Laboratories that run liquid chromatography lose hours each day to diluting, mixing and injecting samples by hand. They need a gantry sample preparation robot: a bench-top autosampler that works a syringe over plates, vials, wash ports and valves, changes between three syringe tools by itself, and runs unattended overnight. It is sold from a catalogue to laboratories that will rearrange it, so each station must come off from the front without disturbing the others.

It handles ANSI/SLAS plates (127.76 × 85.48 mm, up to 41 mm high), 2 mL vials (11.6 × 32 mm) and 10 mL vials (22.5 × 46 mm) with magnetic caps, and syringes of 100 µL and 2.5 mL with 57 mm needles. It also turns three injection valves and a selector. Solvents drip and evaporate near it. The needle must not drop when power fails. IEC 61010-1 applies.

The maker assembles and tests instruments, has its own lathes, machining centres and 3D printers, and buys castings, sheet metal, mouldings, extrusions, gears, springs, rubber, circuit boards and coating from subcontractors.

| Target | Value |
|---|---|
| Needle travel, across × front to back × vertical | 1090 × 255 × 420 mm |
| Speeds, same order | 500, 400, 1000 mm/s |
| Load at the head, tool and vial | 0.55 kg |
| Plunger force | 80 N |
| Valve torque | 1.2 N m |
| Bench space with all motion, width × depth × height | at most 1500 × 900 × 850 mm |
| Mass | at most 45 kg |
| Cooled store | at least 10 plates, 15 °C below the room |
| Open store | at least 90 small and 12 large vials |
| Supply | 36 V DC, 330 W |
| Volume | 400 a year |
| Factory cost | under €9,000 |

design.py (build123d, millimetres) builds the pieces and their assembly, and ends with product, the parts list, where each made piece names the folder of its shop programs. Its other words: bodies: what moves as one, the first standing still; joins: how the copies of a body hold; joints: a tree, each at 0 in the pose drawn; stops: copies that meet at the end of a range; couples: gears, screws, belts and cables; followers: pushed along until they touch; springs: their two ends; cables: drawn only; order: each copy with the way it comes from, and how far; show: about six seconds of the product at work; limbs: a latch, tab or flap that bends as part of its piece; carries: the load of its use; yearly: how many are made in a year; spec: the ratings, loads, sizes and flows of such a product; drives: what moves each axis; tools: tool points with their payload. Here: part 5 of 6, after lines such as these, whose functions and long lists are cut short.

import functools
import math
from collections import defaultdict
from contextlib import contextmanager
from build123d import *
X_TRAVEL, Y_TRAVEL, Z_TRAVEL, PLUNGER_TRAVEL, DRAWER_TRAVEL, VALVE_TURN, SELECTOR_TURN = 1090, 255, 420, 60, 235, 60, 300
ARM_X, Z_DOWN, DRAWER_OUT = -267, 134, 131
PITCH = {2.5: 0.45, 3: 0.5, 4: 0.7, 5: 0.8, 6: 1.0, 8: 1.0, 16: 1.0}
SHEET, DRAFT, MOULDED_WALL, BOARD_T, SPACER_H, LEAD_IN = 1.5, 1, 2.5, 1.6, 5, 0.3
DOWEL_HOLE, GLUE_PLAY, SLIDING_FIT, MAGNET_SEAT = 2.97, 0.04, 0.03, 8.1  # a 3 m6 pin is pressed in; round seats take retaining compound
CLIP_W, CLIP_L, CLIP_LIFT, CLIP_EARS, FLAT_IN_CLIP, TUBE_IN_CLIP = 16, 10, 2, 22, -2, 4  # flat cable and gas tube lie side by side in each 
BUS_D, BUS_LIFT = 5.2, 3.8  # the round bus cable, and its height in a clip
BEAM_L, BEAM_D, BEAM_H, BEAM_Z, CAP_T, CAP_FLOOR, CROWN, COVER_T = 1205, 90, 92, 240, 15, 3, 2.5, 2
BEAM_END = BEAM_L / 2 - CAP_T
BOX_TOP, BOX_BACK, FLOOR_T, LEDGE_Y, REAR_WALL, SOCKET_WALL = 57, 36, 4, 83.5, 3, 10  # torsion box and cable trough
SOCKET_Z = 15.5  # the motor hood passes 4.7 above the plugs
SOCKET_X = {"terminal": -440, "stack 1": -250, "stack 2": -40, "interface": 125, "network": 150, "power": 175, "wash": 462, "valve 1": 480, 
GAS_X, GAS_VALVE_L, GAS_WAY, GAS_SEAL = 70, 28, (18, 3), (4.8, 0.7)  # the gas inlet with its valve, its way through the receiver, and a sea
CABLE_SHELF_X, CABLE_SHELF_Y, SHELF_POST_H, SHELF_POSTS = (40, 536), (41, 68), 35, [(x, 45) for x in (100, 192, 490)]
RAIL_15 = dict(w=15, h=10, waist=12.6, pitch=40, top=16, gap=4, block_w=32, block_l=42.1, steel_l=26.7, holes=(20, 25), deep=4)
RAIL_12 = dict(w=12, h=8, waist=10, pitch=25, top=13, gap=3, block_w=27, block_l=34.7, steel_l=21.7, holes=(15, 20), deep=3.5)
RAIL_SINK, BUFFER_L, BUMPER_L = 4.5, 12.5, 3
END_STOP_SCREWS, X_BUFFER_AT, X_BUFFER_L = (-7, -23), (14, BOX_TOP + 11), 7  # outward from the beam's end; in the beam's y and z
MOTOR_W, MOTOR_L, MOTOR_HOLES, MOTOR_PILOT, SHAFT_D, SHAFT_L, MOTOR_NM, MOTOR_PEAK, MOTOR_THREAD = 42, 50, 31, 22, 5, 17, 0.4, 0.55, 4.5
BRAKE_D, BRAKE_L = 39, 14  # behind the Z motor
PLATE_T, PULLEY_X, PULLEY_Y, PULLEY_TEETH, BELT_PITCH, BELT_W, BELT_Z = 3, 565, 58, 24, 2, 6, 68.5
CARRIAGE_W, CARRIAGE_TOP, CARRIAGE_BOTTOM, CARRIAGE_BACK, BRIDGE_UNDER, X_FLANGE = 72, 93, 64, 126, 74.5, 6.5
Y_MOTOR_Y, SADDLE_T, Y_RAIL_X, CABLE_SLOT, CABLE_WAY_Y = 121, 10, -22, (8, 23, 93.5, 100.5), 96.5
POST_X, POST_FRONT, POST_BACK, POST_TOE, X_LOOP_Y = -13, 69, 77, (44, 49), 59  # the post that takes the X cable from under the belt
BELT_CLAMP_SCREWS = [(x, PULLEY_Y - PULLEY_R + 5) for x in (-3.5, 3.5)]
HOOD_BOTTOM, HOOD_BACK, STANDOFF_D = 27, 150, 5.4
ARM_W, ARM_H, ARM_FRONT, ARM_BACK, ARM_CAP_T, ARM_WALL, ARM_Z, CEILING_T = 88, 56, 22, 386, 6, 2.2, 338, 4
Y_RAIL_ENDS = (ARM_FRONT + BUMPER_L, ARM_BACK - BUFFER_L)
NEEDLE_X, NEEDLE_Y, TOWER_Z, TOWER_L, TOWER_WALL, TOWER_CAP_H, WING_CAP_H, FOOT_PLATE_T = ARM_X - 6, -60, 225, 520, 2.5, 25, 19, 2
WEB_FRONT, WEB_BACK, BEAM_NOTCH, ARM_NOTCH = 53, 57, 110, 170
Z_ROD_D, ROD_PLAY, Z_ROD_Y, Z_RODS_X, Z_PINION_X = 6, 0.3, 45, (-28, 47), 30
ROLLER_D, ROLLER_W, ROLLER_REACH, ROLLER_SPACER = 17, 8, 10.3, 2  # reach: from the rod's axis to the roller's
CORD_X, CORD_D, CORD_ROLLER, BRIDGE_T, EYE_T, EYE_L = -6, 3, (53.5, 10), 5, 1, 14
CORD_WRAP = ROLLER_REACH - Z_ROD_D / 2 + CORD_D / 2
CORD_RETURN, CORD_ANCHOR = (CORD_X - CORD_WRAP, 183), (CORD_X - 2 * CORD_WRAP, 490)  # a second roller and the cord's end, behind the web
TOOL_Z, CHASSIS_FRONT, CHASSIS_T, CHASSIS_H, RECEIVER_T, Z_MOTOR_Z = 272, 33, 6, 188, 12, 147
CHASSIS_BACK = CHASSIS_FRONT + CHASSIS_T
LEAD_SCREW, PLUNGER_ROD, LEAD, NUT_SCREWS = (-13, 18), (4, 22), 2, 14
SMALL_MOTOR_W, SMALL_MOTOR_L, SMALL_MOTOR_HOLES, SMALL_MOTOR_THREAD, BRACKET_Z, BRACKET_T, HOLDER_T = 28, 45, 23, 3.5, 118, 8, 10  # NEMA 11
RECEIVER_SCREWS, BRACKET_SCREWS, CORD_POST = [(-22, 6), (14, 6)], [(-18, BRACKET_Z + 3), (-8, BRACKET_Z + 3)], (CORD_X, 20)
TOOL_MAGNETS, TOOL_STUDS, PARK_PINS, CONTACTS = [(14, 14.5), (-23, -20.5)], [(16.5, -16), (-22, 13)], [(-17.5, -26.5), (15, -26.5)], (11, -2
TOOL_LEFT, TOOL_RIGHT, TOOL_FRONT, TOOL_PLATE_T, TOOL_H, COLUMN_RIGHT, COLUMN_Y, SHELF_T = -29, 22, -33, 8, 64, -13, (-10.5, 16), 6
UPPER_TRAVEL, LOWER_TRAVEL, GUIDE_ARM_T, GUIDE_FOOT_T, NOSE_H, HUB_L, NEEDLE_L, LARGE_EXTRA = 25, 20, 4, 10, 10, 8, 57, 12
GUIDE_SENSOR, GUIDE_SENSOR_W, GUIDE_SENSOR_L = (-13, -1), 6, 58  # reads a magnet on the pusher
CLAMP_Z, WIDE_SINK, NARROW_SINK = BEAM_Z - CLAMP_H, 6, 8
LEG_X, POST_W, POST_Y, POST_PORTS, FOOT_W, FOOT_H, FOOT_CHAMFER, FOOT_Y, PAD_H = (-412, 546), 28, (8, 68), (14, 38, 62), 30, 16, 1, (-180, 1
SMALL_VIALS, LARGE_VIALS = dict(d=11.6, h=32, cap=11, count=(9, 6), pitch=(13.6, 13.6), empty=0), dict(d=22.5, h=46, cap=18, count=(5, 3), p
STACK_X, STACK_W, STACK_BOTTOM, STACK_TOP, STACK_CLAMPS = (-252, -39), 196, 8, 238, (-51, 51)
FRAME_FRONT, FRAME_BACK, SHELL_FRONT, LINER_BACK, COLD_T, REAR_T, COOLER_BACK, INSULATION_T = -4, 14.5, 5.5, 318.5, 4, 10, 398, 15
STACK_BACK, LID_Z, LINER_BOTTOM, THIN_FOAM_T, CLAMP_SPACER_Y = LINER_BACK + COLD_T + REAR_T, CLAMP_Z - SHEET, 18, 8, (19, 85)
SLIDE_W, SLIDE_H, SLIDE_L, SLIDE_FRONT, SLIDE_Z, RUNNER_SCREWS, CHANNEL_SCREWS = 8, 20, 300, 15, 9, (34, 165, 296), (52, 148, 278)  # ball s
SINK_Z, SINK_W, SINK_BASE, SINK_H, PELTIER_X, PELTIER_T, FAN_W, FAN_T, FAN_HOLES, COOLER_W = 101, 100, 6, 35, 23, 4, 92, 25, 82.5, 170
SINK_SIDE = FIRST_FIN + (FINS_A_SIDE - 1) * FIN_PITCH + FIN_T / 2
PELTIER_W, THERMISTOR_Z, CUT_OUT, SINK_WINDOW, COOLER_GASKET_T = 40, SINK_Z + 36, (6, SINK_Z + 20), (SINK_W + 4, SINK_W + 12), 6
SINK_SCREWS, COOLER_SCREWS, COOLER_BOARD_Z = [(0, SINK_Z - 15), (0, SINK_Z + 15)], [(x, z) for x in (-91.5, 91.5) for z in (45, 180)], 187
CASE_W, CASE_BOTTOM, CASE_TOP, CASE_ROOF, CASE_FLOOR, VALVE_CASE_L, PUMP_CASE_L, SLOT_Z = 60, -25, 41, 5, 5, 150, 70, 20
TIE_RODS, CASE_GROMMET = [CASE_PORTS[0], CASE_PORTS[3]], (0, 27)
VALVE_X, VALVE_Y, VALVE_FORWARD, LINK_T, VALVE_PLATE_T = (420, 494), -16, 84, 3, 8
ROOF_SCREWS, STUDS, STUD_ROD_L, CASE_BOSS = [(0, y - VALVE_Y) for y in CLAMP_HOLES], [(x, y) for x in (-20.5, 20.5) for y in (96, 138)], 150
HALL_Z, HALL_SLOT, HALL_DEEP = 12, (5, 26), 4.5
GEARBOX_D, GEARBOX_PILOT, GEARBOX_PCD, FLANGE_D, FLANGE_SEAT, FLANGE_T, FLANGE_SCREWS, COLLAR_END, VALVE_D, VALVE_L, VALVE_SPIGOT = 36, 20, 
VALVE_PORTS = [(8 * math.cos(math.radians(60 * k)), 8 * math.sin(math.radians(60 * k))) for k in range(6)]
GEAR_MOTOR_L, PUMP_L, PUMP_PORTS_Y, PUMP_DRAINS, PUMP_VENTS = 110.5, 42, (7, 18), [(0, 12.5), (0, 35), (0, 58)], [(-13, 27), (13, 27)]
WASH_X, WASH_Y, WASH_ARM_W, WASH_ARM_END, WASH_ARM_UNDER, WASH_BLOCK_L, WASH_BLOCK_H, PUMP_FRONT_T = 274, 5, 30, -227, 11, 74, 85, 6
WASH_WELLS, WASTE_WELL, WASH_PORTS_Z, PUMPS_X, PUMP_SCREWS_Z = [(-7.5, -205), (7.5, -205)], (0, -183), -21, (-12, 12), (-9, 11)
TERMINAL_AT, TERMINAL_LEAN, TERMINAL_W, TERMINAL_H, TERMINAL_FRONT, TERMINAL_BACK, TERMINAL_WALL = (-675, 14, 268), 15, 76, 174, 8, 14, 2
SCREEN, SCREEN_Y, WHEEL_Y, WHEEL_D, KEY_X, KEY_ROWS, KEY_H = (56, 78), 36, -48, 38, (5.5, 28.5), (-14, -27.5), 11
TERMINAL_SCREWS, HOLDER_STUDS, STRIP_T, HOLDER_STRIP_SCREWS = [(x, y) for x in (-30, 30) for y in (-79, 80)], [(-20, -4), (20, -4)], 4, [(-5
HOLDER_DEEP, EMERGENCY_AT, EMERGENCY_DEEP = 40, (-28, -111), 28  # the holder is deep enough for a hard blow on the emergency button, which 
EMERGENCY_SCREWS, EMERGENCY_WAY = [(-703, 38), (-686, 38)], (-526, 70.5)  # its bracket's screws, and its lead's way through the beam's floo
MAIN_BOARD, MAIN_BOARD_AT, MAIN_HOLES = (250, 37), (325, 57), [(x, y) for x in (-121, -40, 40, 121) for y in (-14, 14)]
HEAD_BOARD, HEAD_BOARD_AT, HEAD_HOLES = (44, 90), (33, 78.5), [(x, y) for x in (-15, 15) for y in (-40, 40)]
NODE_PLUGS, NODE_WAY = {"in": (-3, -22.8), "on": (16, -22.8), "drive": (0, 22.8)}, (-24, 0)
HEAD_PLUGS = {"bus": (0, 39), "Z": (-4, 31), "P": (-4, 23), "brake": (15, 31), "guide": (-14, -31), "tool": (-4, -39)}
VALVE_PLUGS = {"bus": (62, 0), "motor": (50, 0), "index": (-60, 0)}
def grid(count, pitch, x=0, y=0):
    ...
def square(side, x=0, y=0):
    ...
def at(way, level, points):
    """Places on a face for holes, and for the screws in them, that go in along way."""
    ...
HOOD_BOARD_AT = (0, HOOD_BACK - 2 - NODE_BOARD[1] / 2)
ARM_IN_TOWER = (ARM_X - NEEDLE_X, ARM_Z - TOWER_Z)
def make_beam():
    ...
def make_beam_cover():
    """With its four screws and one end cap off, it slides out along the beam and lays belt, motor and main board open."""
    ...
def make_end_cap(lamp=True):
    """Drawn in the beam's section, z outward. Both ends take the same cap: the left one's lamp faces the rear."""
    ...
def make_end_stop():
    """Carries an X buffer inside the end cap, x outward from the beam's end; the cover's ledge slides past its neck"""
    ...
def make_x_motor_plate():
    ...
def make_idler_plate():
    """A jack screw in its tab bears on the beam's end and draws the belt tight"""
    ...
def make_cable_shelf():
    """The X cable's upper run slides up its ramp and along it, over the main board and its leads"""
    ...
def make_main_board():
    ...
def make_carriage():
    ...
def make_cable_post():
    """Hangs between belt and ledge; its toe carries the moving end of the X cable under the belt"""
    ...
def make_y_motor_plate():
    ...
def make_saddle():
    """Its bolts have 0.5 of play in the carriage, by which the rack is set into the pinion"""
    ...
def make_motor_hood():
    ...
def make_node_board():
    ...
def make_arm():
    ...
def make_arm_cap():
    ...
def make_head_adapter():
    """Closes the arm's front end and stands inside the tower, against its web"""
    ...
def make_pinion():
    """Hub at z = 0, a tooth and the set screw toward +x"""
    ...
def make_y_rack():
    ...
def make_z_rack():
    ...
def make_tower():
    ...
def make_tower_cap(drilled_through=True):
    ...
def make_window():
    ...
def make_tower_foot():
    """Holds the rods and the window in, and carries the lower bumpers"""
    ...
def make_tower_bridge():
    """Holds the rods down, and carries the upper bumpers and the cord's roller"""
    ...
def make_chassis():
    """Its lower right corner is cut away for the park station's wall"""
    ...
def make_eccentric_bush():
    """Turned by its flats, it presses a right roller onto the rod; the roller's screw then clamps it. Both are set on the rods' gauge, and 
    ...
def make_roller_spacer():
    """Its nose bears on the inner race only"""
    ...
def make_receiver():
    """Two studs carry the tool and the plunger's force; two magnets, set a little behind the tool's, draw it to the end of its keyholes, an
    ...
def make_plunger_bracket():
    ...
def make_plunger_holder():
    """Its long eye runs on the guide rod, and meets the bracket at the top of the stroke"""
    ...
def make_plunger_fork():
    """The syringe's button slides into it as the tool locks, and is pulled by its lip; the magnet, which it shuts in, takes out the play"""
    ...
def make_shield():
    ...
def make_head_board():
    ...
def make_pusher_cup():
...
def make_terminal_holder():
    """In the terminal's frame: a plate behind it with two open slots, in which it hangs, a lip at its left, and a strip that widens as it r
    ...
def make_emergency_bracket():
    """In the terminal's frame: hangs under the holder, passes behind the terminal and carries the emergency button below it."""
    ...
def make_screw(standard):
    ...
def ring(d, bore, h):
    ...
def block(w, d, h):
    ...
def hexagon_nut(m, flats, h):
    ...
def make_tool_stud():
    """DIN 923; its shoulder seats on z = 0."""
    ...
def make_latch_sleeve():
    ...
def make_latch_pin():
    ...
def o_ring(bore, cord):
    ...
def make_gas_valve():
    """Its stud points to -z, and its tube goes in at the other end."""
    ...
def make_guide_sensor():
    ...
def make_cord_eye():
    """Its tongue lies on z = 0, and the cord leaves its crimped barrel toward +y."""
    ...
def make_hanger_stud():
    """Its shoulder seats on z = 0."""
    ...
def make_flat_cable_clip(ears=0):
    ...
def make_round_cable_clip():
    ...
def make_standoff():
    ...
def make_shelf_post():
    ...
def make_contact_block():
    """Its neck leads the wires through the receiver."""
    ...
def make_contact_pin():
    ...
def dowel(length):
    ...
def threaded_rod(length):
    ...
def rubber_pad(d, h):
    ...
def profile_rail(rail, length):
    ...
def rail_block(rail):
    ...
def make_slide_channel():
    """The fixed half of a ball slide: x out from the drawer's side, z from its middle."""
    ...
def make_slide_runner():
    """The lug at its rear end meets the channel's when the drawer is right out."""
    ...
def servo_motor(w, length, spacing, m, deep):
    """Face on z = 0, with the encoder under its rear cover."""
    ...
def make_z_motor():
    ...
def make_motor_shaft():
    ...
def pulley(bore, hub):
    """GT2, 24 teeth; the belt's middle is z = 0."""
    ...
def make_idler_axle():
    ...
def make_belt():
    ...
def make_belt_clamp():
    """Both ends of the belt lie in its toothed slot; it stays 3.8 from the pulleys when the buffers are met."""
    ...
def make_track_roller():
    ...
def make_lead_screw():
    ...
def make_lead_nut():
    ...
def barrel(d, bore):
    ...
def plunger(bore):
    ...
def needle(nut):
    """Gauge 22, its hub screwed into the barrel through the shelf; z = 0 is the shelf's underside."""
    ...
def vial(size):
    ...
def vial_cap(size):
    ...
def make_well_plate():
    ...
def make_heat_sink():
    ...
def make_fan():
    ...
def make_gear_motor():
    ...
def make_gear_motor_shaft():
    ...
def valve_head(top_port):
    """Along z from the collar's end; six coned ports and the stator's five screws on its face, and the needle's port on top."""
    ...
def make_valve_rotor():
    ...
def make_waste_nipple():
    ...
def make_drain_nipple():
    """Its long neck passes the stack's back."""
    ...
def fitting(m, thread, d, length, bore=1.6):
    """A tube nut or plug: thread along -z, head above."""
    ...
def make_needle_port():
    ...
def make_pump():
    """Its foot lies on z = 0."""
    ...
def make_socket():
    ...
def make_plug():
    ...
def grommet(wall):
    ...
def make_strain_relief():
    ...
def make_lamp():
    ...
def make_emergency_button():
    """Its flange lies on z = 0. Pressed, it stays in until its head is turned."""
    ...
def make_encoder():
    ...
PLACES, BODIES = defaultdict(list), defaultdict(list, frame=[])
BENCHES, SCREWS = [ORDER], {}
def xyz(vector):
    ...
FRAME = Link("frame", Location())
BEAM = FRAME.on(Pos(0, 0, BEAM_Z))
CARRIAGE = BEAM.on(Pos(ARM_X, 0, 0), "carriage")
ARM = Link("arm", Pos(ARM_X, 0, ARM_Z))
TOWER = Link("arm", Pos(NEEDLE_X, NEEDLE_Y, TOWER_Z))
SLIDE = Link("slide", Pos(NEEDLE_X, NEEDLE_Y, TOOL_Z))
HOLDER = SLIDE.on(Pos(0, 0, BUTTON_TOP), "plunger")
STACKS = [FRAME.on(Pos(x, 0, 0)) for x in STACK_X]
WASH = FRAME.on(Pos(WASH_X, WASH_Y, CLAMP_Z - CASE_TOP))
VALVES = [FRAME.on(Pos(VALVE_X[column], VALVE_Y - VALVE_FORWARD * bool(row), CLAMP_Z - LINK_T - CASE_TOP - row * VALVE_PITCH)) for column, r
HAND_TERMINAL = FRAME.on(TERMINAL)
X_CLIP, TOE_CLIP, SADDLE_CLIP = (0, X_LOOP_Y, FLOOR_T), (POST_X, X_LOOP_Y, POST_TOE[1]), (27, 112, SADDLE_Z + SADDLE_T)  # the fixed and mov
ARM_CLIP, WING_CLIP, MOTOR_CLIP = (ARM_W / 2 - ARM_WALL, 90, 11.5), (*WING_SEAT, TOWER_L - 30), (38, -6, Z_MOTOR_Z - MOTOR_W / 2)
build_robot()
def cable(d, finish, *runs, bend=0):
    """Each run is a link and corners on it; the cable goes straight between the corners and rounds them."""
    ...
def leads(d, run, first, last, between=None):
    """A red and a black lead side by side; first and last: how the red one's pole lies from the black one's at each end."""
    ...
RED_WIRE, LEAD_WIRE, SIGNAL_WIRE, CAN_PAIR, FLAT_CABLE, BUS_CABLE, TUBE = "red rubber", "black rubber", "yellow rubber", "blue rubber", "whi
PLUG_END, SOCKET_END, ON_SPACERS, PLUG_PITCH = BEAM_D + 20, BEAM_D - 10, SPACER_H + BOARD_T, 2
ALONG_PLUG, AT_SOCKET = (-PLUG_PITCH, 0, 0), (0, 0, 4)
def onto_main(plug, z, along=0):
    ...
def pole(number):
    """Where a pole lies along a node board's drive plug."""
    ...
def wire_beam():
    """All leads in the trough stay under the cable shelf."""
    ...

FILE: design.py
def wire_axes():
    """A flat cable rolls in each axis between two clamps or clips, and the gas tube rolls beside it."""
    x_loop, y_loop, z_loop = (ARM_X + X_TRAVEL / 2) / 2 - PULLEY_X - 10, 170 + Y_TRAVEL / 2, 2 + Z_DOWN / 2
    hood = {name: (x, y + HOOD_BOARD_AT[1], HOOD_BOTTOM + ON_SPACERS) for name, (x, y) in NODE_PLUGS.items()}
    head = lambda plug, y=CHASSIS_FRONT - ON_SPACERS: (HEAD_BOARD_AT[0] + HEAD_PLUGS[plug][0], y, HEAD_BOARD_AT[1] + HEAD_PLUGS[plug][1])
    down, floor, toe, neck, rise = hood["in"][1], FLOOR_T + CLIP_LIFT, TOE_CLIP[2] - CLIP_LIFT, CARRIAGE_BOTTOM + 2, POST_BACK + 1.4
    on_saddle, by_wall, by_seat, under_motor = SADDLE_CLIP[2] + CLIP_LIFT, ARM_CLIP[0] - CLIP_LIFT, WING_CLIP[0] - CLIP_LIFT, MOTOR_CLIP[2] - CLIP_LIFT

    def x_run(lane):
        y, x = X_LOOP_Y + lane, POST_X + lane
        return [(BEAM, (CLIP_L, y, floor), (x_loop, y, floor), (x_loop, y, toe)),
                (CARRIAGE, (POST_X + 10.5, y, toe), (POST_X + 10.5, 72, toe - 2), (x, rise, toe - 2), (x, rise, neck), (x, down, neck))]

    def y_run(lane, ahead):
        x, z = SADDLE_CLIP[0] + lane, ARM_CLIP[2] + lane
        return [(CARRIAGE, (16 + lane, CABLE_WAY_Y, on_saddle), (x, SADDLE_CLIP[1] - 7, on_saddle), (x, SADDLE_CLIP[1] + CLIP_L, on_saddle), (SADDLE_CLIP[0] - 2, y_loop, ARM_Z - BEAM_Z + z)),
                (ARM, (by_wall, y_loop, z), (by_wall, 60, z), (30, 40, z), (30, ahead, z))]

    def z_run(lane, behind):
        x, y, over = 15 + lane, WING_CLIP[1] - lane, MOTOR_CLIP[0] + lane
        return [(TOWER, (ARM_IN_TOWER[0] + 30, behind - NEEDLE_Y, ARM_NOTCH + 10), (x, 63.5, ARM_NOTCH + 70), (x, 63.5, TOWER_L + 11), (by_seat, y, TOWER_L + 11), (by_seat, y, z_loop)),
                (SLIDE, (over, y, z_loop + TOWER_Z - TOOL_Z), (over, y, under_motor), (over, MOTOR_CLIP[1] + 12, under_motor))]

    cable(0.6, FLAT_CABLE, (BEAM, *onto_main("axes", 30)[::-1], (MAIN_BOARD_AT[0], 50, 30), (SOCKET_X["power"] + 20, 51, 24), (SOCKET_X["network"], X_LOOP_Y + FLAT_IN_CLIP, floor)), *x_run(FLAT_IN_CLIP), (CARRIAGE, (hood["in"][0], down, 48), hood["in"]), bend=6)
    cable(0.6, FLAT_CABLE, (CARRIAGE, hood["on"], (*hood["on"][:2], 45), (16 + FLAT_IN_CLIP, CABLE_WAY_Y, 58)), *y_run(FLAT_IN_CLIP, 8), *z_run(FLAT_IN_CLIP, 8), (SLIDE, head("bus", 14), head("bus")), bend=6)
    outlet = BEAM_D - SOCKET_WALL - GAS_VALVE_L
    cable(1.6, TUBE, (BEAM, (GAS_X, outlet, SOCKET_Z), (GAS_X, outlet - 8, SOCKET_Z), (GAS_X - 18, outlet - 8, SOCKET_Z), (GAS_X - 40, X_LOOP_Y + TUBE_IN_CLIP, floor)), *x_run(TUBE_IN_CLIP), (CARRIAGE, (POST_X + TUBE_IN_CLIP, down, 48), (16 + TUBE_IN_CLIP, CABLE_WAY_Y, 48)),
          *y_run(TUBE_IN_CLIP, 4), *z_run(TUBE_IN_CLIP, 4), (SLIDE, (MOTOR_CLIP[0] + TUBE_IN_CLIP, MOTOR_CLIP[1] + 12, 90), (*GAS_WAY, 70), (*GAS_WAY, RECEIVER_T + 5)))
    rear = Y_MOTOR_Y + MOTOR_W / 2
    cable(1.6, LEAD_WIRE, (CARRIAGE, (0, rear, 56), (0, rear + 6, 56), (0, rear + 6, 46), (*hood["drive"][:2], 40), hood["drive"]))
    cable(2, LEAD_WIRE, (SLIDE, head("Z"), head("Z", 12), (Z_PINION_X - 8, 8, Z_MOTOR_Z - MOTOR_W / 2)))
    cable(1.5, LEAD_WIRE, (SLIDE, head("P"), head("P", -5), (12, -24, 108), (4, -24, 130), (4, -24, 160), (-5, -24, 160), (-5, LEAD_SCREW[1] - SMALL_MOTOR_W / 2, 160)))
    brake = (Z_PINION_X, CHASSIS_FRONT - MOTOR_L - BRAKE_L / 2)
    leads(1, (SLIDE, head("brake"), head("brake", 18), (brake[0], 18, 102), (*brake, 102), (*brake, Z_MOTOR_Z - BRAKE_D / 2)), ALONG_PLUG, (-4, 0, 0))
    sensor = (GUIDE_SENSOR[0], GUIDE_SENSOR[1] - GUIDE_SENSOR_W / 2, BRACKET_Z + BRACKET_T + 6)
    cable(1.2, LEAD_WIRE, (SLIDE, head("guide"), head("guide", -14), (14, -14, 104), (sensor[0], -14, 112), (sensor[0], -14, sensor[2]), sensor))
    cable(1.5, LEAD_WIRE, (SLIDE, head("tool"), head("tool", CONTACTS[1]), (*CONTACTS, head("tool")[2]), (*CONTACTS, RECEIVER_T + 2)))
    over, under, barrel = TOWER_L + CORD_ROLLER[1] + CORD_WRAP, CORD_RETURN[1] - CORD_WRAP, CORD_D / 2 + 1.2
    ahead, behind = CORD_ROLLER[0] - CORD_WRAP, CORD_ROLLER[0] + CORD_WRAP
    cable(CORD_D, "black rubber", (SLIDE, (CORD_X, CHASSIS_BACK + barrel, CORD_POST[1] + EYE_L - 6), (CORD_X, CHASSIS_BACK + barrel, CORD_POST[1] + 40)),
          (TOWER, (CORD_X, ahead, over), (CORD_X, behind, over), (CORD_X, behind, under), (CORD_ANCHOR[0], behind, under), (CORD_ANCHOR[0], WEB_BACK + barrel, CORD_ANCHOR[1] - 40),
           (CORD_ANCHOR[0], WEB_BACK + barrel, CORD_ANCHOR[1] - EYE_L + 6)), bend=CORD_WRAP)


def wire_modules():
    plug = lambda use, y: (BEAM, (SOCKET_X[use], PLUG_END, SOCKET_Z), (SOCKET_X[use], y, SOCKET_Z))
    cable(5, "#3a3638 rubber", (HAND_TERMINAL, (0, 8 - TERMINAL_H / 2, -7), (0, -TERMINAL_H / 2 - 40, -7)),
          (FRAME, (-648, 2, 96), (-592, 35, 60), (-512, 75, 62), (-435, 115, 88), (-385, 165, 140), (SOCKET_X["terminal"], 190, BEAM_Z + SOCKET_Z)), (BEAM, (SOCKET_X["terminal"], PLUG_END, SOCKET_Z)), bend=90)
    (x, y), rear, under = EMERGENCY_AT, -TERMINAL_BACK - STRIP_T - EMERGENCY_DEEP, BEAM_Z - STRIP_T - BUS_LIFT
    cable(BUS_D, BUS_CABLE, (HAND_TERMINAL, (x, y, rear), (x, y, rear - 20)),
          (FRAME, (-660, 60, 195), (-640, 60, under), (-600, 60, under), (-570, 62, 216), (*EMERGENCY_WAY, 214)), (BEAM, (*EMERGENCY_WAY, 10)))
    node = lambda plug, y=0, x=0: (NODE_PLUGS[plug][0] + x, STACK_BACK + ON_SPACERS + y, COOLER_BOARD_Z - NODE_PLUGS[plug][1])
    for k, stack in enumerate(STACKS):
        cable(BUS_D, BUS_CABLE, plug(f"stack {k + 1}", 150), (stack, (0, 200, CLAMP_Z + BUS_LIFT), (0, STACK_BACK - 10, CLAMP_Z + BUS_LIFT), (-45, COOLER_BACK - 20, CLAMP_Z + BUS_LIFT), (-45, node("in", 84)[1], CLAMP_Z), node("in", 84), node("in")))
        gap, cold = SINK_Z + SINK_W / 2 + 3.5, STACK_BACK - REAR_T + PELTIER_T / 2
        to_cold = lambda number, x, end: (stack, node("drive", 0, pole(number)), node("drive", 11, pole(number)), (x, node("drive", 11)[1], gap), (x, cold, gap), (x, cold, end))
        edge, outer, inner = SINK_Z + PELTIER_W / 2, PELTIER_X + 15, PELTIER_X - 15
        cable(1.2, RED_WIRE, to_cold(1, -outer, edge))
        x, y, z = SINK_SIDE + 2, STACK_BACK + CUT_OUT[0], CUT_OUT[1] + 10
        cable(1.2, LEAD_WIRE, (stack, node("drive", 0, pole(2)), node("drive", 16, pole(2)), (x, node("drive", 16)[1], gap), (x, y + 2, z + 10), (x, y + 2, z)))
        cable(1.2, LEAD_WIRE, (stack, (x, y - 2, z), (x, y - 2, gap), (outer, y - 2, gap), (outer, cold, gap), (outer, cold, edge)))
        inlet = COOLER_BACK - 10 - STACK_BACK - ON_SPACERS
        leads(1.2, (stack, node("on", inlet), node("on", inlet - 12), node("on", 12, -PLUG_PITCH), node("on", 0, -PLUG_PITCH)), (-3, 0, 0), (-3 * PLUG_PITCH, 0, 0), (-3, 0, 0))
        cable(1.2, LEAD_WIRE, (stack, (-inner, cold, edge), (-inner, cold, edge + 7), (inner, cold, edge + 7), (inner, cold, edge)))
        leads(0.8, to_cold(6.5, 0, THERMISTOR_Z + 3), (PLUG_PITCH, 0, 0), (3, 0, 0), (PLUG_PITCH, 0, 0))
        fan = node("drive", 44, pole(3.5))
        leads(1.2, (stack, node("drive", 0, pole(3.5)), fan, (*fan[:2], SINK_Z + FAN_W / 2 + 5), (*fan[:2], SINK_Z + FAN_W / 2)), ALONG_PLUG, (-4, 0, 0))
    height, top = CASE_GROMMET[1], SLOT_Z + BOARD_T
    in_case = lambda point, length, z: (-point[1], length / 2 + point[0], z)
    cable(BUS_D, BUS_CABLE, plug("wash", 150), (WASH, (0, 150, height), (0, PUMP_CASE_L - 8, height), in_case(NODE_PLUGS["in"], PUMP_CASE_L, height)))
    for k, valve in enumerate(VALVES):
        behind = 175 + 8 * k
        cable(BUS_D, BUS_CABLE, plug(f"valve {k + 1}", behind), (valve, (0, behind - valve.frame.position.Y, height), in_case(VALVE_PLUGS["bus"], VALVE_CASE_L, height)))
        cable(2, LEAD_WIRE, (valve, in_case(VALVE_PLUGS["motor"], VALVE_CASE_L, SLOT_Z), in_case(VALVE_PLUGS["motor"], VALVE_CASE_L, 0), (0, GEAR_MOTOR_L, 0)))
        for x, colour in ((-1.2, RED_WIRE), (0, LEAD_WIRE), (1.2, SIGNAL_WIRE)):
            _, y, _ = in_case(VALVE_PLUGS["index"], VALVE_CASE_L, 0)
            cable(0.8, colour, (valve, (x, -HALL_DEEP / 2 - 1, HALL_Z + 1.5), (x, -HALL_DEEP / 2, HALL_SLOT[1]), (x, 5, HALL_SLOT[1] + 1), (x, y, 33), (x, y, top)))
        if k < 3:  # the sample loop; the first one's lies 6 behind the hook of a tool on the lower needle port
            port, y = VALVE_PORTS[0][0], COLLAR_END - VALVE_L - 8
            cable(1.6, "stainless steel", (valve, (port, y, 0), (port, y - 10, 0), (port, y - 10, -20), (-port, y - 10, -20), (-port, y - 10, 0), (-port, y, 0)), bend=7)
    for x, (well, _), poles in zip(PUMPS_X, WASH_WELLS, (1.5, 3.5)):
        pump, under, floor, (_, way, _) = PUMP_CASE_L - PUMP_L, CASE_BOTTOM - 16, CASE_BOTTOM + CASE_FLOOR, in_case(NODE_WAY, PUMP_CASE_L, 0)
        start = (pole(poles), NODE_PLUGS["drive"][1])
        leads(1, (WASH, in_case(start, PUMP_CASE_L, top), in_case(start, PUMP_CASE_L, 31), (x / 16, way, 31), (x / 16, way, 12), (x, pump - 8, 10), (x, pump, 10)), (0, -PLUG_PITCH, 0), (4, 0, 0), (0, -1.1, 0))
        for y, z in zip(PUMP_PORTS_Y, (2, -8)):
            cable(1.6, TUBE, (WASH, (x, pump, z), (x, y, z), (x, y, floor)))
        y = PUMP_PORTS_Y[0]
        cable(1.6, TUBE, (WASH, (x, y, CASE_BOTTOM - 5), (x, y, under), (x, -15, under), (well, -15, 16), (well, -73, WASH_ARM_UNDER - 3), (well, -128, WASH_ARM_UNDER - 3), (well, -128, WASH_PORTS_Z), (well, WASH_ARM_END + WASH_BLOCK_L + 5, WASH_PORTS_Z)))


# Supply: 36 V, 7.8 A from a desktop unit at the beam's power socket, through the main board's 6.3 A fuse; drives, pumps, brake and gas valve take at most 5.2 A together,
#   as the controller keeps Z still while X or Y runs, and turns only one valve at a time.
#   Always on: the main board's controller, the gas valve (a transistor), and the terminal behind a 0.5 A fuse.
#   Behind the Stop relay: the X bridges; the flat cables to the carriage's and the head's boards (4 A fuse); the sockets of wash station and valve drives (2 A fuse).
#   A suppressor diode across the drives' rail takes what the motors feed back as they brake, and holds the rail under the bridges' 45 V.
#   Each stack has a desktop unit of its own, 36 V 2.5 A, at the socket in its cooler, and takes only ground and CAN from the beam.
#   3.3 V, 0.5 A: a step-down converter on each board, for its controller, CAN transceiver, encoders and sensors.
#   CAN high and CAN low are one twisted 120 ohm pair in every cable; 36 V and ground are another.
# Stop: the terminal's key and the latching emergency button below it are normally closed and in series, and the relay's coil current runs through both on a wire of its own.
#   Either of them, a broken wire or a pulled plug drops the relay, which then shorts
#   the drives' rail through 4.7 ohm: the motors brake (X from 500 mm/s in about 30 mm) and Z's brake falls in. The relay stays off until the operator restarts at the terminal.
# X motor and encoder: two DRV8871 bridges (3.6 A peak) on the main board, by its lead along the trough. Status lamps: outputs of the main board.
# Y motor and encoder: two bridges on the node board in the hood. Z and plunger motors with their encoders: four bridges on the head board.
# Z's brake: a transistor on the head board. Without current it holds 44 N at the rack, against 19 N of slide and payload, even if the cord is gone.
# Home: each axis runs slowly against its buffer and back to its encoder's index; each valve turns to its index switch, an input of its board.
# Needle guide's sensor, and the tool's memory through the contact block, whose pins are dead until a tool is locked: head board. Valve motors and encoders: one bridge on each valve board.
# Instrument: a start output and a ready input, each through an optocoupler on the main board, at the interface socket.
# Each stack's node board: one bridge for the two coolers, in series with the cut-out on their heat sink, one for the fan, an input for the thermistor. The wash station's: one bridge for each pump.
# Each bridge is limited to 2.4 A; the coolers run at 1.8 A and 30 V, and draw about 22 W from a stack.
# The supplies' leads, the solvent bottles' lines to the pump case's rear fittings, and the waste and condensate hoses lie outside the robot and are left out, as are the lines to the instrument.
wire_beam()
wire_axes()
wire_modules()


def copies(piece, solid):
    return [place * solid for place in PLACES[piece]]


if __name__ == "__main__":
    assembly = Compound(children=[
        *copies("Beam", make_beam()),  # Beam
        *copies("Flat cable clip", make_flat_cable_clip()),  # Flat cable clip
        *copies("Flat cable clamp", make_flat_cable_clip(CLIP_EARS)),  # Flat cable clamp
        *copies("X block", rail_block(RAIL_15)),  # X block
        *copies("X rail", profile_rail(RAIL_15, 2 * BEAM_END)),  # X rail
        *copies("Board spacer", ring(6, 3.2, SPACER_H)),  # Board spacer
        *copies("Main board", make_main_board()),  # Main board
        *copies("Socket", make_socket()),  # Socket
        *copies("Power socket", make_socket()),  # Power socket
        *copies("Network socket", make_socket()),  # Network socket
        *copies("Terminal socket", make_socket()),  # Terminal socket
        *copies("Interface socket", make_socket()),  # Interface socket
        *copies("Tube fitting", fitting(5, 5, 8, 5)),  # Tube fitting
        *copies("Gas valve", make_gas_valve()),  # Gas valve
        *copies("Shelf post", make_shelf_post()),  # Shelf post
        *copies("Cable shelf", make_cable_shelf()),  # Cable shelf
        *copies("Axis motor", servo_motor(MOTOR_W, MOTOR_L, MOTOR_HOLES, 3, MOTOR_THREAD)),  # Axis motor
        *copies("Axis motor shaft", make_motor_shaft()),  # Axis motor shaft
        *copies("Z motor", make_z_motor()),  # Z motor
        *copies("Z motor shaft", make_motor_shaft()),  # Z motor shaft
        *copies("Pulley", pulley(SHAFT_D, 5)),  # Pulley
        *copies("X motor plate", make_x_motor_plate()),  # X motor plate
        *copies("Idler plate", make_idler_plate()),  # Idler plate
        *copies("Idler axle", make_idler_axle()),  # Idler axle
        *copies("Idler", pulley(8, 0)),  # Idler
        *copies("Belt", make_belt()),  # Belt
        *copies("Belt clamp", make_belt_clamp()),  # Belt clamp
        *copies("Carriage", make_carriage()),  # Carriage
        *copies("Cable post", make_cable_post()),  # Cable post
        *copies("End stop", make_end_stop()),  # End stop
        *copies("Short buffer", rubber_pad(10, X_BUFFER_L)),  # Short buffer
        *copies("Beam cover", make_beam_cover()),  # Beam cover
        *copies("End cap", make_end_cap()),  # End cap
        *copies("Buffer", rubber_pad(10, BUFFER_L)),  # Buffer
        *copies("Status lamp", make_lamp()),  # Status lamp
        *copies("Pinion", make_pinion()),  # Pinion
        *copies("Y motor plate", make_y_motor_plate()),  # Y motor plate
        *copies("Arm", make_arm()),  # Arm
        *copies("Y block", rail_block(RAIL_12)),  # Y block
        *copies("Y rail", profile_rail(RAIL_12, Y_RAIL_ENDS[1] - Y_RAIL_ENDS[0])),  # Y rail
        *copies("Y rack", make_y_rack()),  # Y rack
        *copies("Saddle", make_saddle()),  # Saddle
        *copies("Head adapter", make_head_adapter()),  # Head adapter
        *copies("Dowel pin", dowel(10)),  # Dowel pin
        *copies("Long dowel pin", dowel(14)),  # Long dowel pin
        *copies("Bumper", rubber_pad(10, BUMPER_L)),  # Bumper
        *copies("Arm cap", make_arm_cap()),  # Arm cap
        *copies("Motor hood", make_motor_hood()),  # Motor hood
        *copies("Standoff", make_standoff()),  # Standoff
        *copies("Node board", make_node_board()),  # Node board
        *copies("Foot", make_foot()),  # Foot
        *copies("Leg", make_leg()),  # Leg
        *copies("Rubber foot", rubber_pad(20, PAD_H)),  # Rubber foot
        *copies("Wide clamp", make_wide_clamp()),  # Wide clamp
        *copies("Wide jaw", make_wide_jaw()),  # Wide jaw
        *copies("Cooler cover", make_cooler_cover()),  # Cooler cover
        *copies("Cooler grommet", grommet(SHEET)),  # Cooler grommet
        *copies("Socket nut", hexagon_nut(8, 13, 4)),  # Socket nut
        *copies("Fan", make_fan()),  # Fan
        *copies("Fan nut", hexagon_nut(4, 7, 3.2)),  # Fan nut
        *copies("Stack side", make_stack_side()),  # Stack side
        *copies("Insulation", make_insulation()),  # Insulation
        *copies("Stack foot", rubber_pad(20, STACK_BOTTOM)),  # Stack foot
        *copies("Stack liner", make_stack_liner()),  # Stack liner
        *copies("Floor insulation", make_floor_insulation()),  # Floor insulation
        *copies("Roof insulation", make_roof_insulation()),  # Roof insulation
        *copies("Clamp spacer", make_clamp_spacer()),  # Clamp spacer
        *copies("Stack lid", make_stack_lid()),  # Stack lid
        *copies("Round cable clip", make_round_cable_clip()),  # Round cable clip
        *copies("Cold plate", make_cold_plate()),  # Cold plate
        *copies("Stack back", make_stack_back()),  # Stack back
        *copies("Peltier module", block(PELTIER_W, PELTIER_W, PELTIER_T)),  # Peltier module
        *copies("Thermistor", block(5, 6, 2.5)),  # Thermistor
        *copies("Heat sink", make_heat_sink()),  # Heat sink
        *copies("Thermal cut-out", block(20, 7.5, 3.6)),  # Thermal cut-out
        *copies("Cooler gasket", make_cooler_gasket()),  # Cooler gasket
        *copies("Drain nipple", make_drain_nipple()),  # Drain nipple
        *copies("Drawer gasket", make_drawer_gasket()),  # Drawer gasket
        *copies("Stack frame", make_stack_frame()),  # Stack frame
        *copies("Magnet", bar(8, 3)),  # Magnet
        *copies("Stack jaw", make_stack_jaw()),  # Stack jaw
        *copies("Drawer", make_drawer()),  # Drawer
        *copies("Drawer plug", make_drawer_plug()),  # Drawer plug
        *copies("Slide runner", make_slide_runner()),  # Slide runner
        *copies("Slide channel", make_slide_channel()),  # Slide channel
        *copies("Drawer front", make_drawer_front()),  # Drawer front
        *copies("Drawer button", make_drawer_button()),  # Drawer button
        *copies("Tower", make_tower()),  # Tower
        *copies("Tower foot", make_tower_foot()),  # Tower foot
        *copies("Z rod", bar(Z_ROD_D, TOWER_L - 1)),  # Z rod
        *copies("Z rack", make_z_rack()),  # Z rack
        *copies("Cord eye", make_cord_eye()),  # Cord eye
        *copies("Receiver", make_receiver()),  # Receiver
        *copies("Tool stud", make_tool_stud()),  # Tool stud
        *copies("Contact block", make_contact_block()),  # Contact block
        *copies("Contact pin", make_contact_pin()),  # Contact pin
        *copies("Latch sleeve", make_latch_sleeve()),  # Latch sleeve
        *copies("Latch pin", make_latch_pin()),  # Latch pin
        *copies("Gas seal", o_ring(3, 1)),  # Gas seal
        *copies("Bearing outer ring", ring(10, 5.3, 4)),  # Bearing outer ring
        *copies("Bearing inner ring", ring(5.2, 3, 4)),  # Bearing inner ring
        *copies("Plunger holder", make_plunger_holder()),  # Plunger holder
        *copies("Plunger fork", make_plunger_fork()),  # Plunger fork
        *copies("Lead nut", make_lead_nut()),  # Lead nut
        *copies("Plunger bracket", make_plunger_bracket()),  # Plunger bracket
        *copies("Plunger motor", servo_motor(SMALL_MOTOR_W, SMALL_MOTOR_L, SMALL_MOTOR_HOLES, 2.5, SMALL_MOTOR_THREAD)),  # Plunger motor
        *copies("Lead screw", make_lead_screw()),  # Lead screw

        *copies("Pusher spring", make_pusher_spring()),  # Pusher spring
        *copies("Pusher rod", make_pusher_rod()),  # Pusher rod
        *copies("Pusher foot", make_pusher_foot()),  # Pusher foot
        *copies("Pusher cup", make_pusher_cup()),  # Pusher cup
        *copies("Pusher magnet", bar(6, 3)),  # Pusher magnet
        *copies("Guide sensor", make_guide_sensor()),  # Guide sensor
        *copies("Chassis", make_chassis()),  # Chassis
        *copies("Plunger guide rod", bar(4, BRACKET_Z + 4.5 - RECEIVER_T + 8)),  # Plunger guide rod
        *copies("Eccentric bush", make_eccentric_bush()),  # Eccentric bush
        *copies("Roller spacer", make_roller_spacer()),  # Roller spacer
        *copies("Track roller race", ring(8, 5, ROLLER_W)),  # Track roller race
        *copies("Track roller", make_track_roller()),  # Track roller
        *copies("Head board", make_head_board()),  # Head board
        *copies("Shield", make_shield()),  # Shield
        *copies("Upper guide", make_upper_guide()),  # Upper guide
        *copies("Guide cone", make_guide_cone()),  # Guide cone
        *copies("Guide foot", make_guide_foot()),  # Guide foot
        *copies("Stay", make_stay()),  # Stay
        *copies("Guide nose", make_guide_nose()),  # Guide nose
        *copies("Ring magnet", ring(7.9, 3, 2)),  # Ring magnet
        *copies("Drawer hook", make_drawer_hook()),  # Drawer hook
        *copies("Hook magnet", bar(12, 3)),  # Hook magnet
        *copies("Tool column", make_tool_column()),  # Tool column
        *copies("Tool plate", make_tool_plate()),  # Tool plate
        *copies("Tool board", make_tool_board()),  # Tool board
        *copies("Small barrel", barrel(6.6, 1.53)),  # Small barrel
        *copies("Small plunger", plunger(1.53)),  # Small plunger
        *copies("Syringe collar", make_syringe_collar()),  # Syringe collar
        *copies("Small needle", needle(0)),  # Small needle
        *copies("Guide sleeve", make_guide_sleeve()),  # Guide sleeve
        *copies("Sleeve collar", make_sleeve_collar()),  # Sleeve collar
        *copies("Guide rod", make_guide_rod()),  # Guide rod
        *copies("Rod head", make_rod_head()),  # Rod head
        *copies("Window", make_window()),  # Window
        *copies("Tower bridge", make_tower_bridge()),  # Tower bridge
        *copies("Tower cap", make_tower_cap()),  # Tower cap
        *copies("Narrow clamp", make_narrow_clamp()),  # Narrow clamp
        *copies("Link plate", make_link_plate()),  # Link plate
        *copies("Valve case", make_valve_case()),  # Valve case
        *copies("Valve plate", make_valve_plate()),  # Valve plate
        *copies("Index switch", block(4, 3.2, 1.5)),  # Index switch
        *copies("Index magnet", ring(16, 8 + GLUE_PLAY, 3)),  # Index magnet
        *copies("Gear motor", make_gear_motor()),  # Gear motor
        *copies("Gear motor shaft", make_gear_motor_shaft()),  # Gear motor shaft
        *copies("Valve collar", make_valve_collar()),  # Valve collar
        *copies("Injection valve", valve_head(True)),  # Injection valve
        *copies("Injection valve rotor", make_valve_rotor()),  # Injection valve rotor
        *copies("Needle port", make_needle_port()),  # Needle port
        *copies("Loop nut", fitting(4, 4.5, 6, 8)),  # Loop nut
        *copies("Valve board", make_valve_board()),  # Valve board
        *copies("Tie rod", threaded_rod(160)),  # Tie rod
        *copies("Stud", threaded_rod(STUD_ROD_L)),  # Stud
        *copies("Valve back", make_valve_back()),  # Valve back
        *copies("Nut", hexagon_nut(3, 5.5, 2.4)),  # Nut
        *copies("Grommet", grommet(PLATE_T)),  # Grommet
        *copies("Selector valve", valve_head(False)),  # Selector valve
        *copies("Selector valve rotor", make_valve_rotor()),  # Selector valve rotor
        *copies("Narrow jaw", make_narrow_jaw()),  # Narrow jaw
        *copies("Pump front", make_pump_front()),  # Pump front
        *copies("Wash arm", make_wash_arm()),  # Wash arm
        *copies("Wash block", make_wash_block()),  # Wash block
        *copies("Port plug", fitting(6, 12, 9, 12, 0)),  # Port plug
        *copies("Block fitting", fitting(6, 12, 9, 5)),  # Block fitting
        *copies("Waste nipple", make_waste_nipple()),  # Waste nipple
        *copies("Pump back", make_pump_back()),  # Pump back
        *copies("Pump", make_pump()),  # Pump
        *copies("Pump case", make_pump_case()),  # Pump case
        *copies("Tray", make_tray()),  # Tray
        *copies("Tray post", make_tray_post()),  # Tray post
        *copies("Small vial rack", make_small_vial_rack()),  # Small vial rack
        *copies("Small vial", vial(SMALL_VIALS)),  # Small vial
        *copies("Small vial cap", vial_cap(SMALL_VIALS)),  # Small vial cap
        *copies("Large vial rack", make_large_vial_rack()),  # Large vial rack
        *copies("Large vial", vial(LARGE_VIALS)),  # Large vial
        *copies("Large vial cap", vial_cap(LARGE_VIALS)),  # Large vial cap
        *copies("Park station", make_park_station()),  # Park station
        *copies("Teach disc", make_teach_disc()),  # Teach disc
        *copies("Long stay", make_long_stay()),  # Long stay
        *copies("Vial cup", make_vial_cup()),  # Vial cup
        *copies("Large ring magnet", ring(12, 7, 2)),  # Large ring magnet
        *copies("Large barrel", barrel(11.6, 7.67)),  # Large barrel
        *copies("Large plunger", plunger(7.67)),  # Large plunger
        *copies("Large needle", needle(LARGE_EXTRA)),  # Large needle
        *copies("Long guide sleeve", make_long_guide_sleeve()),  # Long guide sleeve
        *copies("Long guide rod", make_long_guide_rod()),  # Long guide rod
        *copies("Terminal board", make_terminal_board()),  # Terminal board
        *copies("Display", block(SCREEN[0] + 3, SCREEN[1] + 3, TERMINAL_FRONT - TERMINAL_WALL)),  # Display
        *copies("Encoder", make_encoder()),  # Encoder
        *copies("Encoder shaft", bar(6, 7.8)),  # Encoder shaft
        *copies("Terminal front", make_terminal_front()),  # Terminal front
        *copies("Keypad", make_keypad()),  # Keypad
        *copies("Terminal back", make_terminal_back()),  # Terminal back
        *copies("Strain relief", make_strain_relief()),  # Strain relief
        *copies("Scroll wheel", make_scroll_wheel()),  # Scroll wheel
        *copies("Hanger stud", make_hanger_stud()),  # Hanger stud
        *copies("Terminal holder", make_terminal_holder()),  # Terminal holder
        *copies("Emergency bracket", make_emergency_bracket()),  # Emergency bracket
        *copies("Emergency button", make_emergency_button()),  # Emergency button
        *copies("Emergency nut", hexagon_nut(16, 20, 3)),  # Emergency nut
        *copies("Beam grommet", grommet(FLOOR_T)),  # Beam grommet
        *copies("Well plate", make_well_plate()),  # Well plate
        *copies("Plug", make_plug()),  # Plug
        *copies("Terminal plug", make_plug()),  # Terminal plug
        *copies("Button screw M3x12", make_screw("ISO7380 M3x12")),  # Button screw M3x12
        *copies("Button screw M3x4", make_screw("ISO7380 M3x4")),  # Button screw M3x4
        *copies("Button screw M3x5", make_screw("ISO7380 M3x5")),  # Button screw M3x5
        *copies("Button screw M3x6", make_screw("ISO7380 M3x6")),  # Button screw M3x6
        *copies("Button screw M3x8", make_screw("ISO7380 M3x8")),  # Button screw M3x8
        *copies("Button screw M4x10", make_screw("ISO7380 M4x10")),  # Button screw M4x10
        *copies("Button screw M4x12", make_screw("ISO7380 M4x12")),  # Button screw M4x12
        *copies("Button screw M4x30", make_screw("ISO7380 M4x30")),  # Button screw M4x30
        *copies("Button screw M4x8", make_screw("ISO7380 M4x8")),  # Button screw M4x8
        *copies("Button screw M5x14", make_screw("ISO7380 M5x14")),  # Button screw M5x14
        *copies("Button screw M5x16", make_screw("ISO7380 M5x16")),  # Button screw M5x16
        *copies("Cap screw M2.5x10", make_screw("ISO4762 M2.5x10")),  # Cap screw M2.5x10
        *copies("Cap screw M2.5x12", make_screw("ISO4762 M2.5x12")),  # Cap screw M2.5x12
        *copies("Cap screw M2.5x14", make_screw("ISO4762 M2.5x14")),  # Cap screw M2.5x14
        *copies("Cap screw M2.5x8", make_screw("ISO4762 M2.5x8")),  # Cap screw M2.5x8
        *copies("Cap screw M3x10", make_screw("ISO4762 M3x10")),  # Cap screw M3x10
        *copies("Cap screw M3x12", make_screw("ISO4762 M3x12")),  # Cap screw M3x12
        *copies("Cap screw M3x14", make_screw("ISO4762 M3x14")),  # Cap screw M3x14
        *copies("Cap screw M3x25", make_screw("ISO4762 M3x25")),  # Cap screw M3x25
        *copies("Cap screw M3x8", make_screw("ISO4762 M3x8")),  # Cap screw M3x8
        *copies("Cap screw M4x12", make_screw("ISO4762 M4x12")),  # Cap screw M4x12
        *copies("Cap screw M4x16", make_screw("ISO4762 M4x16")),  # Cap screw M4x16
        *copies("Cap screw M4x20", make_screw("ISO4762 M4x20")),  # Cap screw M4x20
        *copies("Cap screw M4x40", make_screw("ISO4762 M4x40")),  # Cap screw M4x40
        *copies("Cap screw M5x16", make_screw("ISO4762 M5x16")),  # Cap screw M5x16
        *copies("Cap screw M5x20", make_screw("ISO4762 M5x20")),  # Cap screw M5x20
        *copies("Cap screw M5x25", make_screw("ISO4762 M5x25")),  # Cap screw M5x25
        *copies("Countersunk screw M2.5x12", make_screw("ISO10642 M2.5x12")),  # Countersunk screw M2.5x12
        *copies("Countersunk screw M2.5x8", make_screw("ISO10642 M2.5x8")),  # Countersunk screw M2.5x8
        *copies("Countersunk screw M3x10", make_screw("ISO10642 M3x10")),  # Countersunk screw M3x10
        *copies("Countersunk screw M3x12", make_screw("ISO10642 M3x12")),  # Countersunk screw M3x12
        *copies("Countersunk screw M3x14", make_screw("ISO10642 M3x14")),  # Countersunk screw M3x14
        *copies("Countersunk screw M3x6", make_screw("ISO10642 M3x6")),  # Countersunk screw M3x6
        *copies("Countersunk screw M3x8", make_screw("ISO10642 M3x8")),  # Countersunk screw M3x8
        *copies("Countersunk screw M4x12", make_screw("ISO10642 M4x12")),  # Countersunk screw M4x12
        *copies("Countersunk screw M4x16", make_screw("ISO10642 M4x16")),  # Countersunk screw M4x16
        *copies("Set screw M3x12", make_screw("ISO4026 M3x12")),  # Set screw M3x12
        *copies("Set screw M3x4", make_screw("ISO4026 M3x4")),  # Set screw M3x4
        *copies("Tapping screw 2.2x19", make_screw("TAPPING 2.2x19")),  # Tapping screw 2.2x19
        *copies("Tapping screw 2.2x9.5", make_screw("TAPPING 2.2x9.5")),  # Tapping screw 2.2x9.5
    ])


# ---------------------------------------------------------------- the product

PALE, WHITE, BRIGHT, BLACK = "#dcdfe6 paint", "#eceeec paint", "aluminium", "#1e1e20 anodised"
EXTRUDED, MILLED, BENT, STAINLESS, TURNED, POM = "aluminium 6063-T6", "aluminium 6061-T6", "aluminium 5052-H32", "stainless steel 304", "stainless steel 303", "acetal (POM)"
MADE = {
    (EXTRUDED, PALE): ["Beam", "Beam cover", "Arm", "Tower", "Leg", "Tray post"],
    (EXTRUDED, BRIGHT): ["Wide jaw", "Narrow jaw", "Stack jaw", "Stack liner", "Drawer"],
    (EXTRUDED, "#7d7d7b paint"): ["Valve case", "Pump case"],
    (MILLED, PALE): ["Head adapter", "Foot", "Park station", "Tray"],
    (MILLED, BLACK): ["Carriage", "Saddle", "Chassis", "Plunger bracket", "Tower bridge", "Teach disc", "Plunger fork", "Upper guide", "Guide cone", "Guide foot", "Guide nose"],
    (MILLED, BRIGHT): ["Wide clamp", "Narrow clamp", "Receiver", "Tool plate", "Tool column", "Cable post", "End stop", "Valve collar", "Pump front", "Scroll wheel", "Vial cup"],
    (MILLED, "#8b8786 paint"): ["Wash arm"],
    (MILLED, "#b0adaa paint"): ["Valve plate"],
    (BENT, PALE): ["Stack side", "Stack lid", "Cooler cover", "Terminal holder"],
    (BENT, WHITE): ["Drawer front"],
    (BENT, "#f2c21a paint"): ["Emergency bracket"],
    (BENT, BLACK): ["Motor hood", "Y motor plate"],
    (BENT, BRIGHT): ["Cold plate", "X motor plate", "Link plate", "Valve back", "Pump back", "Cable shelf"],
    (STAINLESS, "stainless steel"): ["Idler plate", "Tower foot", "Shield", "Drawer hook", "Guide sleeve", "Long guide sleeve", "Pusher spring"],
    (TURNED, "stainless steel"): ["Pinion", "Eccentric bush", "Roller spacer", "Pusher rod", "Pusher cup", "Pusher foot", "Guide rod", "Long guide rod", "Stay", "Long stay", "Sleeve collar", "Rod head"],
    ("stainless steel 430", "stainless steel"): ["Drawer button"],
    (POM, "black plastic"): ["Y rack", "Z rack", "Plunger holder"],
    (POM, "#eef0ee plastic"): ["Syringe collar"],
    ("PP", "#eef0ee plastic"): ["Wash block"],
    ("ABS", "#dcdfe6 plastic"): ["End cap", "Arm cap", "Tower cap", "Stack back", "Clamp spacer"],
    ("ABS", "#f0efec plastic"): ["Stack frame", "Drawer plug"],
    ("ABS", "#87898b plastic"): ["Terminal front", "Terminal back"],
    ("PP", "#3fa6a8 plastic"): ["Small vial rack"],
    ("PP", "#a39d8e plastic"): ["Large vial rack"],
    ("PC", "clear"): ["Window"],
    ("silicone", "#2c2c2e rubber"): ["Keypad"],
    ("foam", "grey foam"): ["Insulation", "Floor insulation", "Roof insulation", "Drawer gasket", "Cooler gasket"],
    ("FR4", "green"): ["Main board", "Node board", "Head board", "Valve board", "Terminal board"],
    ("FR4", "black"): ["Tool board"],
}


def threads(places, d, deep, male=False, pitch=None):
    return [{"male": male, "d": d, "pitch": pitch or PITCH[d], "from": xyz(place.position), "to": xyz((place * Pos(0, 0, -deep)).position)} for place in places]


def bought(name, material, finish, grams=None, *tapped_holes, **words):
    return {"bought": name, "material": material, "finish": finish, **({"grams": grams} if grams else {}), **({"threads": sum(tapped_holes, [])} if tapped_holes else {}), **words}


def axial(level, d, deep, male=False, pitch=None):
    return threads(at("-Z", level, [(0, 0)]), d, deep, male, pitch)


X_GUIDE, Y_GUIDE = "profile rail and carriage miniature 15, two carriages, 1175 long, 4.61 kN", "profile rail and carriage miniature 12, two carriages, 348 long, 2.84 kN"
AXIS_MOTOR = "brushless two-phase servo motor NEMA 17, 36 V 50 W 1.7 A, 0.4 N m, 4096-count encoder with index"
Z_MOTOR = AXIS_MOTOR + ", spring-applied brake 0.32 N m, 36 V 5 W"
PLUNGER_MOTOR = "brushless two-phase servo motor NEMA 11 with 5 x 2 spindle, 36 V 0.7 A, 0.1 N m, encoder with index"
GEAR_MOTOR = "planetary gear motor 36 mm, 36 V 0.7 A, 110 rpm, 1.5 N m, encoder"
IDLER, TRACK_ROLLER, ENCODER = "idler pulley GT2, 24 teeth, on ball bearings", "track roller 5 x 17 x 8, ball bearing, grooved for a 6 mm rod", "rotary encoder 12 mm, 24 detents, push switch"
BALL_SLIDE, LATCH_UNIT = "aluminium ball slide 20 x 8 x 300, opens 235, 10 kg, preloaded, with end stop and 5 N hold-in", "spring-loaded index pin M6 x 12, pin 3, stroke 3, 2 to 4 N"
CONTACT_UNIT = "spring pin connector, 4 poles, for sliding contact, stroke 1.5"
INJECTOR, SELECTOR = "injection valve, six ports, two positions, 1275 bar", "selector valve, six ports, 1275 bar"
EMERGENCY_STOP = "emergency stop button, red 40 mm head, latching, turned to release, normally closed contact, for a 16 mm hole, with nut"
FACE_PORTS = threads(at("-Z", VALVE_L, VALVE_PORTS), 4, 5)
PIECES = {name: {"folder": name.lower().replace(" ", "_"), "material": material, "finish": finish} for (material, finish), names in MADE.items() for name in names}
PIECES["Tool plate"]["threads"], PIECES["Syringe collar"]["threads"] = axial(0, 16, TOOL_PLATE_T), axial(-1.6, 16, 5.4, True)
PIECES["Valve plate"]["threads"] = threads(at("-Y", 0, TIE_RODS), 3, 5) + threads(at("+Y", FLANGE_SEAT - VALVE_PLATE_T, FLANGE_SCREWS), 3, VALVE_PLATE_T - FLANGE_SEAT)
PIECES["Rod head"]["threads"] = axial(-1.5, 3, 4.5, True)
PIECES["Guide rod"]["threads"], PIECES["Long guide rod"]["threads"] = (axial(length, 3, 7) + threads(at("+Z", 0, [(0, 0)]), 3, 7) for length in (GUIDE_ROD_L, GUIDE_ROD_L + LARGE_EXTRA))
PIECES.update({name: {"bought": standard} for name, standard in SCREWS.items()})
PIECES.update({
    "X rail": bought(X_GUIDE, "bearing steel", "ground steel", 1240),
    "X block": bought(X_GUIDE, "bearing steel", "ground steel", 59, threads(at("-Z", RAIL_15["top"], grid((2, 2), RAIL_15["holes"])), 3, RAIL_15["deep"])),
    "Y rail": bought(Y_GUIDE, "bearing steel", "ground steel", 226),
    "Y block": bought(Y_GUIDE, "bearing steel", "ground steel", 34, threads(at("-Z", RAIL_12["top"], grid((2, 2), RAIL_12["holes"])), 3, RAIL_12["deep"])),
    "Axis motor": bought(AXIS_MOTOR, "steel", "black steel", 303, threads(at("-Z", 0, square(MOTOR_HOLES)), 3, MOTOR_THREAD)),
    "Axis motor shaft": bought(AXIS_MOTOR, "steel", "steel", 7),
    "Z motor": bought(Z_MOTOR, "steel", "black steel", 383, threads(at("-Z", 0, square(MOTOR_HOLES)), 3, MOTOR_THREAD)),
    "Z motor shaft": bought(Z_MOTOR, "steel", "steel", 7),
    "Plunger motor": bought(PLUNGER_MOTOR, "steel", "black steel", 132, threads(at("-Z", 0, square(SMALL_MOTOR_HOLES)), 2.5, SMALL_MOTOR_THREAD)),
    "Lead screw": bought(PLUNGER_MOTOR, "stainless steel", "stainless steel", 22, axial(BRACKET_Z + BRACKET_T - RECEIVER_T, 5, 105, True, LEAD)),
    "Lead nut": bought("preloaded lead screw nut 5 x 2, flanged", "acetal", "black plastic", 2, axial(3, 5, 3 + HOLDER_T, False, LEAD)),
    "Gear motor": bought(GEAR_MOTOR, "steel", "steel", 409, threads(at("-Z", 0, GEARBOX_SCREWS), 3, 7)),
    "Gear motor shaft": bought(GEAR_MOTOR, "steel", "steel", 11),
    "Pulley": bought("timing pulley GT2, 24 teeth, 6 mm belt, bore 5", "aluminium 6061", "aluminium", 6, threads(at("-X", 7, [(0, -BELT_W / 2 - 3.7)]), 3, 4.5)),
    "Idler": bought(IDLER, "aluminium 6061", "aluminium", 5),
    "Idler axle": bought(IDLER, "steel", "steel", 5, axial(5.2, 4, 5.2 + BELT_Z - BOX_TOP - PLATE_T)),
    "Belt": bought("timing belt GT2, 6 wide, steel cords, cut to 2308", "rubber", "black rubber", 30, flexible=True),
    "Belt clamp": bought("toothed clamp for GT2 belt", "aluminium 6061", "aluminium", 8, threads(at("-Z", BRIDGE_UNDER, BELT_CLAMP_SCREWS), 3, 8)),
    "Track roller": bought(TRACK_ROLLER, "bearing steel", "ground steel", 7),
    "Track roller race": bought(TRACK_ROLLER, "bearing steel", "ground steel", 2),
    "Z rod": bought("hardened and ground shaft 6 h6 x 519", "hardened shaft steel", "ground steel"),
    "Plunger guide rod": bought("hardened and ground shaft 4 h6 x 118.5", "hardened shaft steel", "ground steel"),
    "Bearing outer ring": {"bought": "BEARING 623"},
    "Bearing inner ring": {"bought": "BEARING 623"},
    "Buffer": bought("polyurethane buffer 10 x 12.5, 90 Shore A, 320 N/mm, self-adhesive", "rubber", "black rubber"),
    "Short buffer": bought("polyurethane buffer 10 x 7, 85 Shore A, 400 N/mm, self-adhesive", "rubber", "black rubber"),
    "Stack foot": {"bought": "FOOT 20x8"},
    "Slide runner": bought(BALL_SLIDE, "aluminium 6063", "aluminium", 48),
    "Slide channel": bought(BALL_SLIDE, "aluminium 6063", "aluminium", 45, threads(at("-X", SLIDE_W, [(y, 0) for y in CHANNEL_SCREWS]), 3, 2)),
    "Latch sleeve": bought(LATCH_UNIT, "stainless steel", "stainless steel", 2, axial(RECEIVER_T, 6, RECEIVER_T, True)),
    "Latch pin": bought(LATCH_UNIT, "stainless steel", "stainless steel", 0.7),
    "Cord eye": bought("crimp eye for 3 mm elastic cord, M3", "brass", "nickel", 1),
    "Gas seal": {"bought": "ORING 3x1", "material": "FKM rubber"},
    "Gas valve": bought("miniature solenoid valve 2/2, shut at rest, 36 V 1 W, 4 bar, M5 stud with seal, for 1/16 inch tube", "stainless steel", "stainless steel", 18, axial(0, 5, 4, True)),
    "Guide sensor": bought("magnetic linear position sensor, 50 mm, 0.05 mm, 3.3 V, analogue", "PBT-GF30", "black plastic", 4, threads(at("+Z", 0, [(0, 0)]), 2.5, 6)),
    "Pusher magnet": {"bought": "MAGNET 6x3"},
    "Index switch": bought("Hall switch, 3.3 V, on three leads", "epoxy", "black plastic", 0.2),
    "Index magnet": bought("ring magnet 16 x 8 x 3, neodymium, magnetised across", "steel", "nickel"),
    "Hanger stud": bought("shoulder screw for plastics 2.9 x 9, shoulder 4 x 4.4", "stainless steel", "stainless steel", 1, axial(0, 2.9, 9, True, -1.06)),
    "Long dowel pin": {"bought": "ISO2338 3x14"},
    "Bumper": {"bought": "FOOT 10x3"},
    "Rubber foot": {"bought": "FOOT 20x4"},
    "Dowel pin": {"bought": "ISO2338 3x10"},
    "Magnet": {"bought": "MAGNET 8x3"},
    "Hook magnet": {"bought": "MAGNET 12x3"},
    "Ring magnet": bought("ring magnet 7.9 x 3 x 2, neodymium", "steel", "nickel"),
    "Large ring magnet": bought("ring magnet 12 x 7 x 2, neodymium", "steel", "nickel"),
    "Tool stud": bought("slotted pan head screw with shoulder, DIN 923 M3 x 3", "stainless steel", "stainless steel", 1, axial(0, 3, 4.5, True)),
    "Tie rod": {"bought": "ROD M3x160"},
    "Stud": {"bought": f"ROD M3x{STUD_ROD_L}"},
    "Socket nut": {"bought": "ISO4035 M8x1"},
    "Shelf post": bought("hexagon standoff M3 x 35, stud 3 long", "brass", "nickel", 7, axial(0, 3, FLOOR_T - 1, True), axial(SHELF_POST_H, 3, 8)),
    "Flat cable clamp": bought("flat cable clamp, 13 wide, for two M3 screws", "PA6", "white plastic"),
    "Nut": {"bought": "ISO4032 M3"},
    "Fan nut": {"bought": "ISO4032 M4"},
    "Flat cable clip": bought("self-adhesive flat cable clip, 13 wide", "PA6", "white plastic"),
    "Round cable clip": bought("self-adhesive clip for a 5 mm cable", "PA6", "white plastic"),
    "Board spacer": bought("round spacer M3 x 5, bore 3.2, outside 6, nylon", "PA6", "white plastic"),
    "Standoff": bought("press-in standoff M3 for a 5.4 mm hole", "steel", "zinc steel", 1, axial(SHEET + SPACER_H, 3, SHEET + SPACER_H + 0.3)),
    "Status lamp": {"bought": "LED 3", "finish": "green plastic"},
    "Socket": bought("circular connector M8, panel socket, 4 poles, 4 A", "brass", "nickel", 6, axial(0, 8, 10, True), axial(8, 8, 6, True)),
    "Power socket": bought("circular connector M8, panel inlet, 2 x 2 poles, 36 V 8 A", "brass", "nickel", 6, axial(0, 8, 10, True)),
    "Network socket": bought("circular connector M8, panel socket, D-coded for Ethernet", "brass", "nickel", 6, axial(0, 8, 10, True)),
    "Interface socket": bought("circular connector M8, panel plug, 4 poles", "brass", "nickel", 6, axial(0, 8, 10, True)),
    "Terminal socket": bought("circular connector M8, panel socket, 5 poles, 3 A", "brass", "nickel", 6, axial(0, 8, 10, True), axial(8, 8, 6, True)),
    "Plug": bought("circular connector M8, moulded cable plug, 4 poles", "PA6", "black plastic", 8, axial(8, 8, 5)),
    "Terminal plug": bought("circular connector M8, moulded cable plug, 5 poles", "PA6", "black plastic", 8, axial(8, 8, 5)),
    "Grommet": bought("rubber grommet for an 8 mm hole in 3 mm plate", "rubber", "black rubber"),
    "Cooler grommet": bought("rubber grommet for an 8 mm hole in 1.5 mm sheet", "rubber", "black rubber"),
    "Beam grommet": bought("rubber grommet for an 8 mm hole in 4 mm plate", "rubber", "black rubber"),
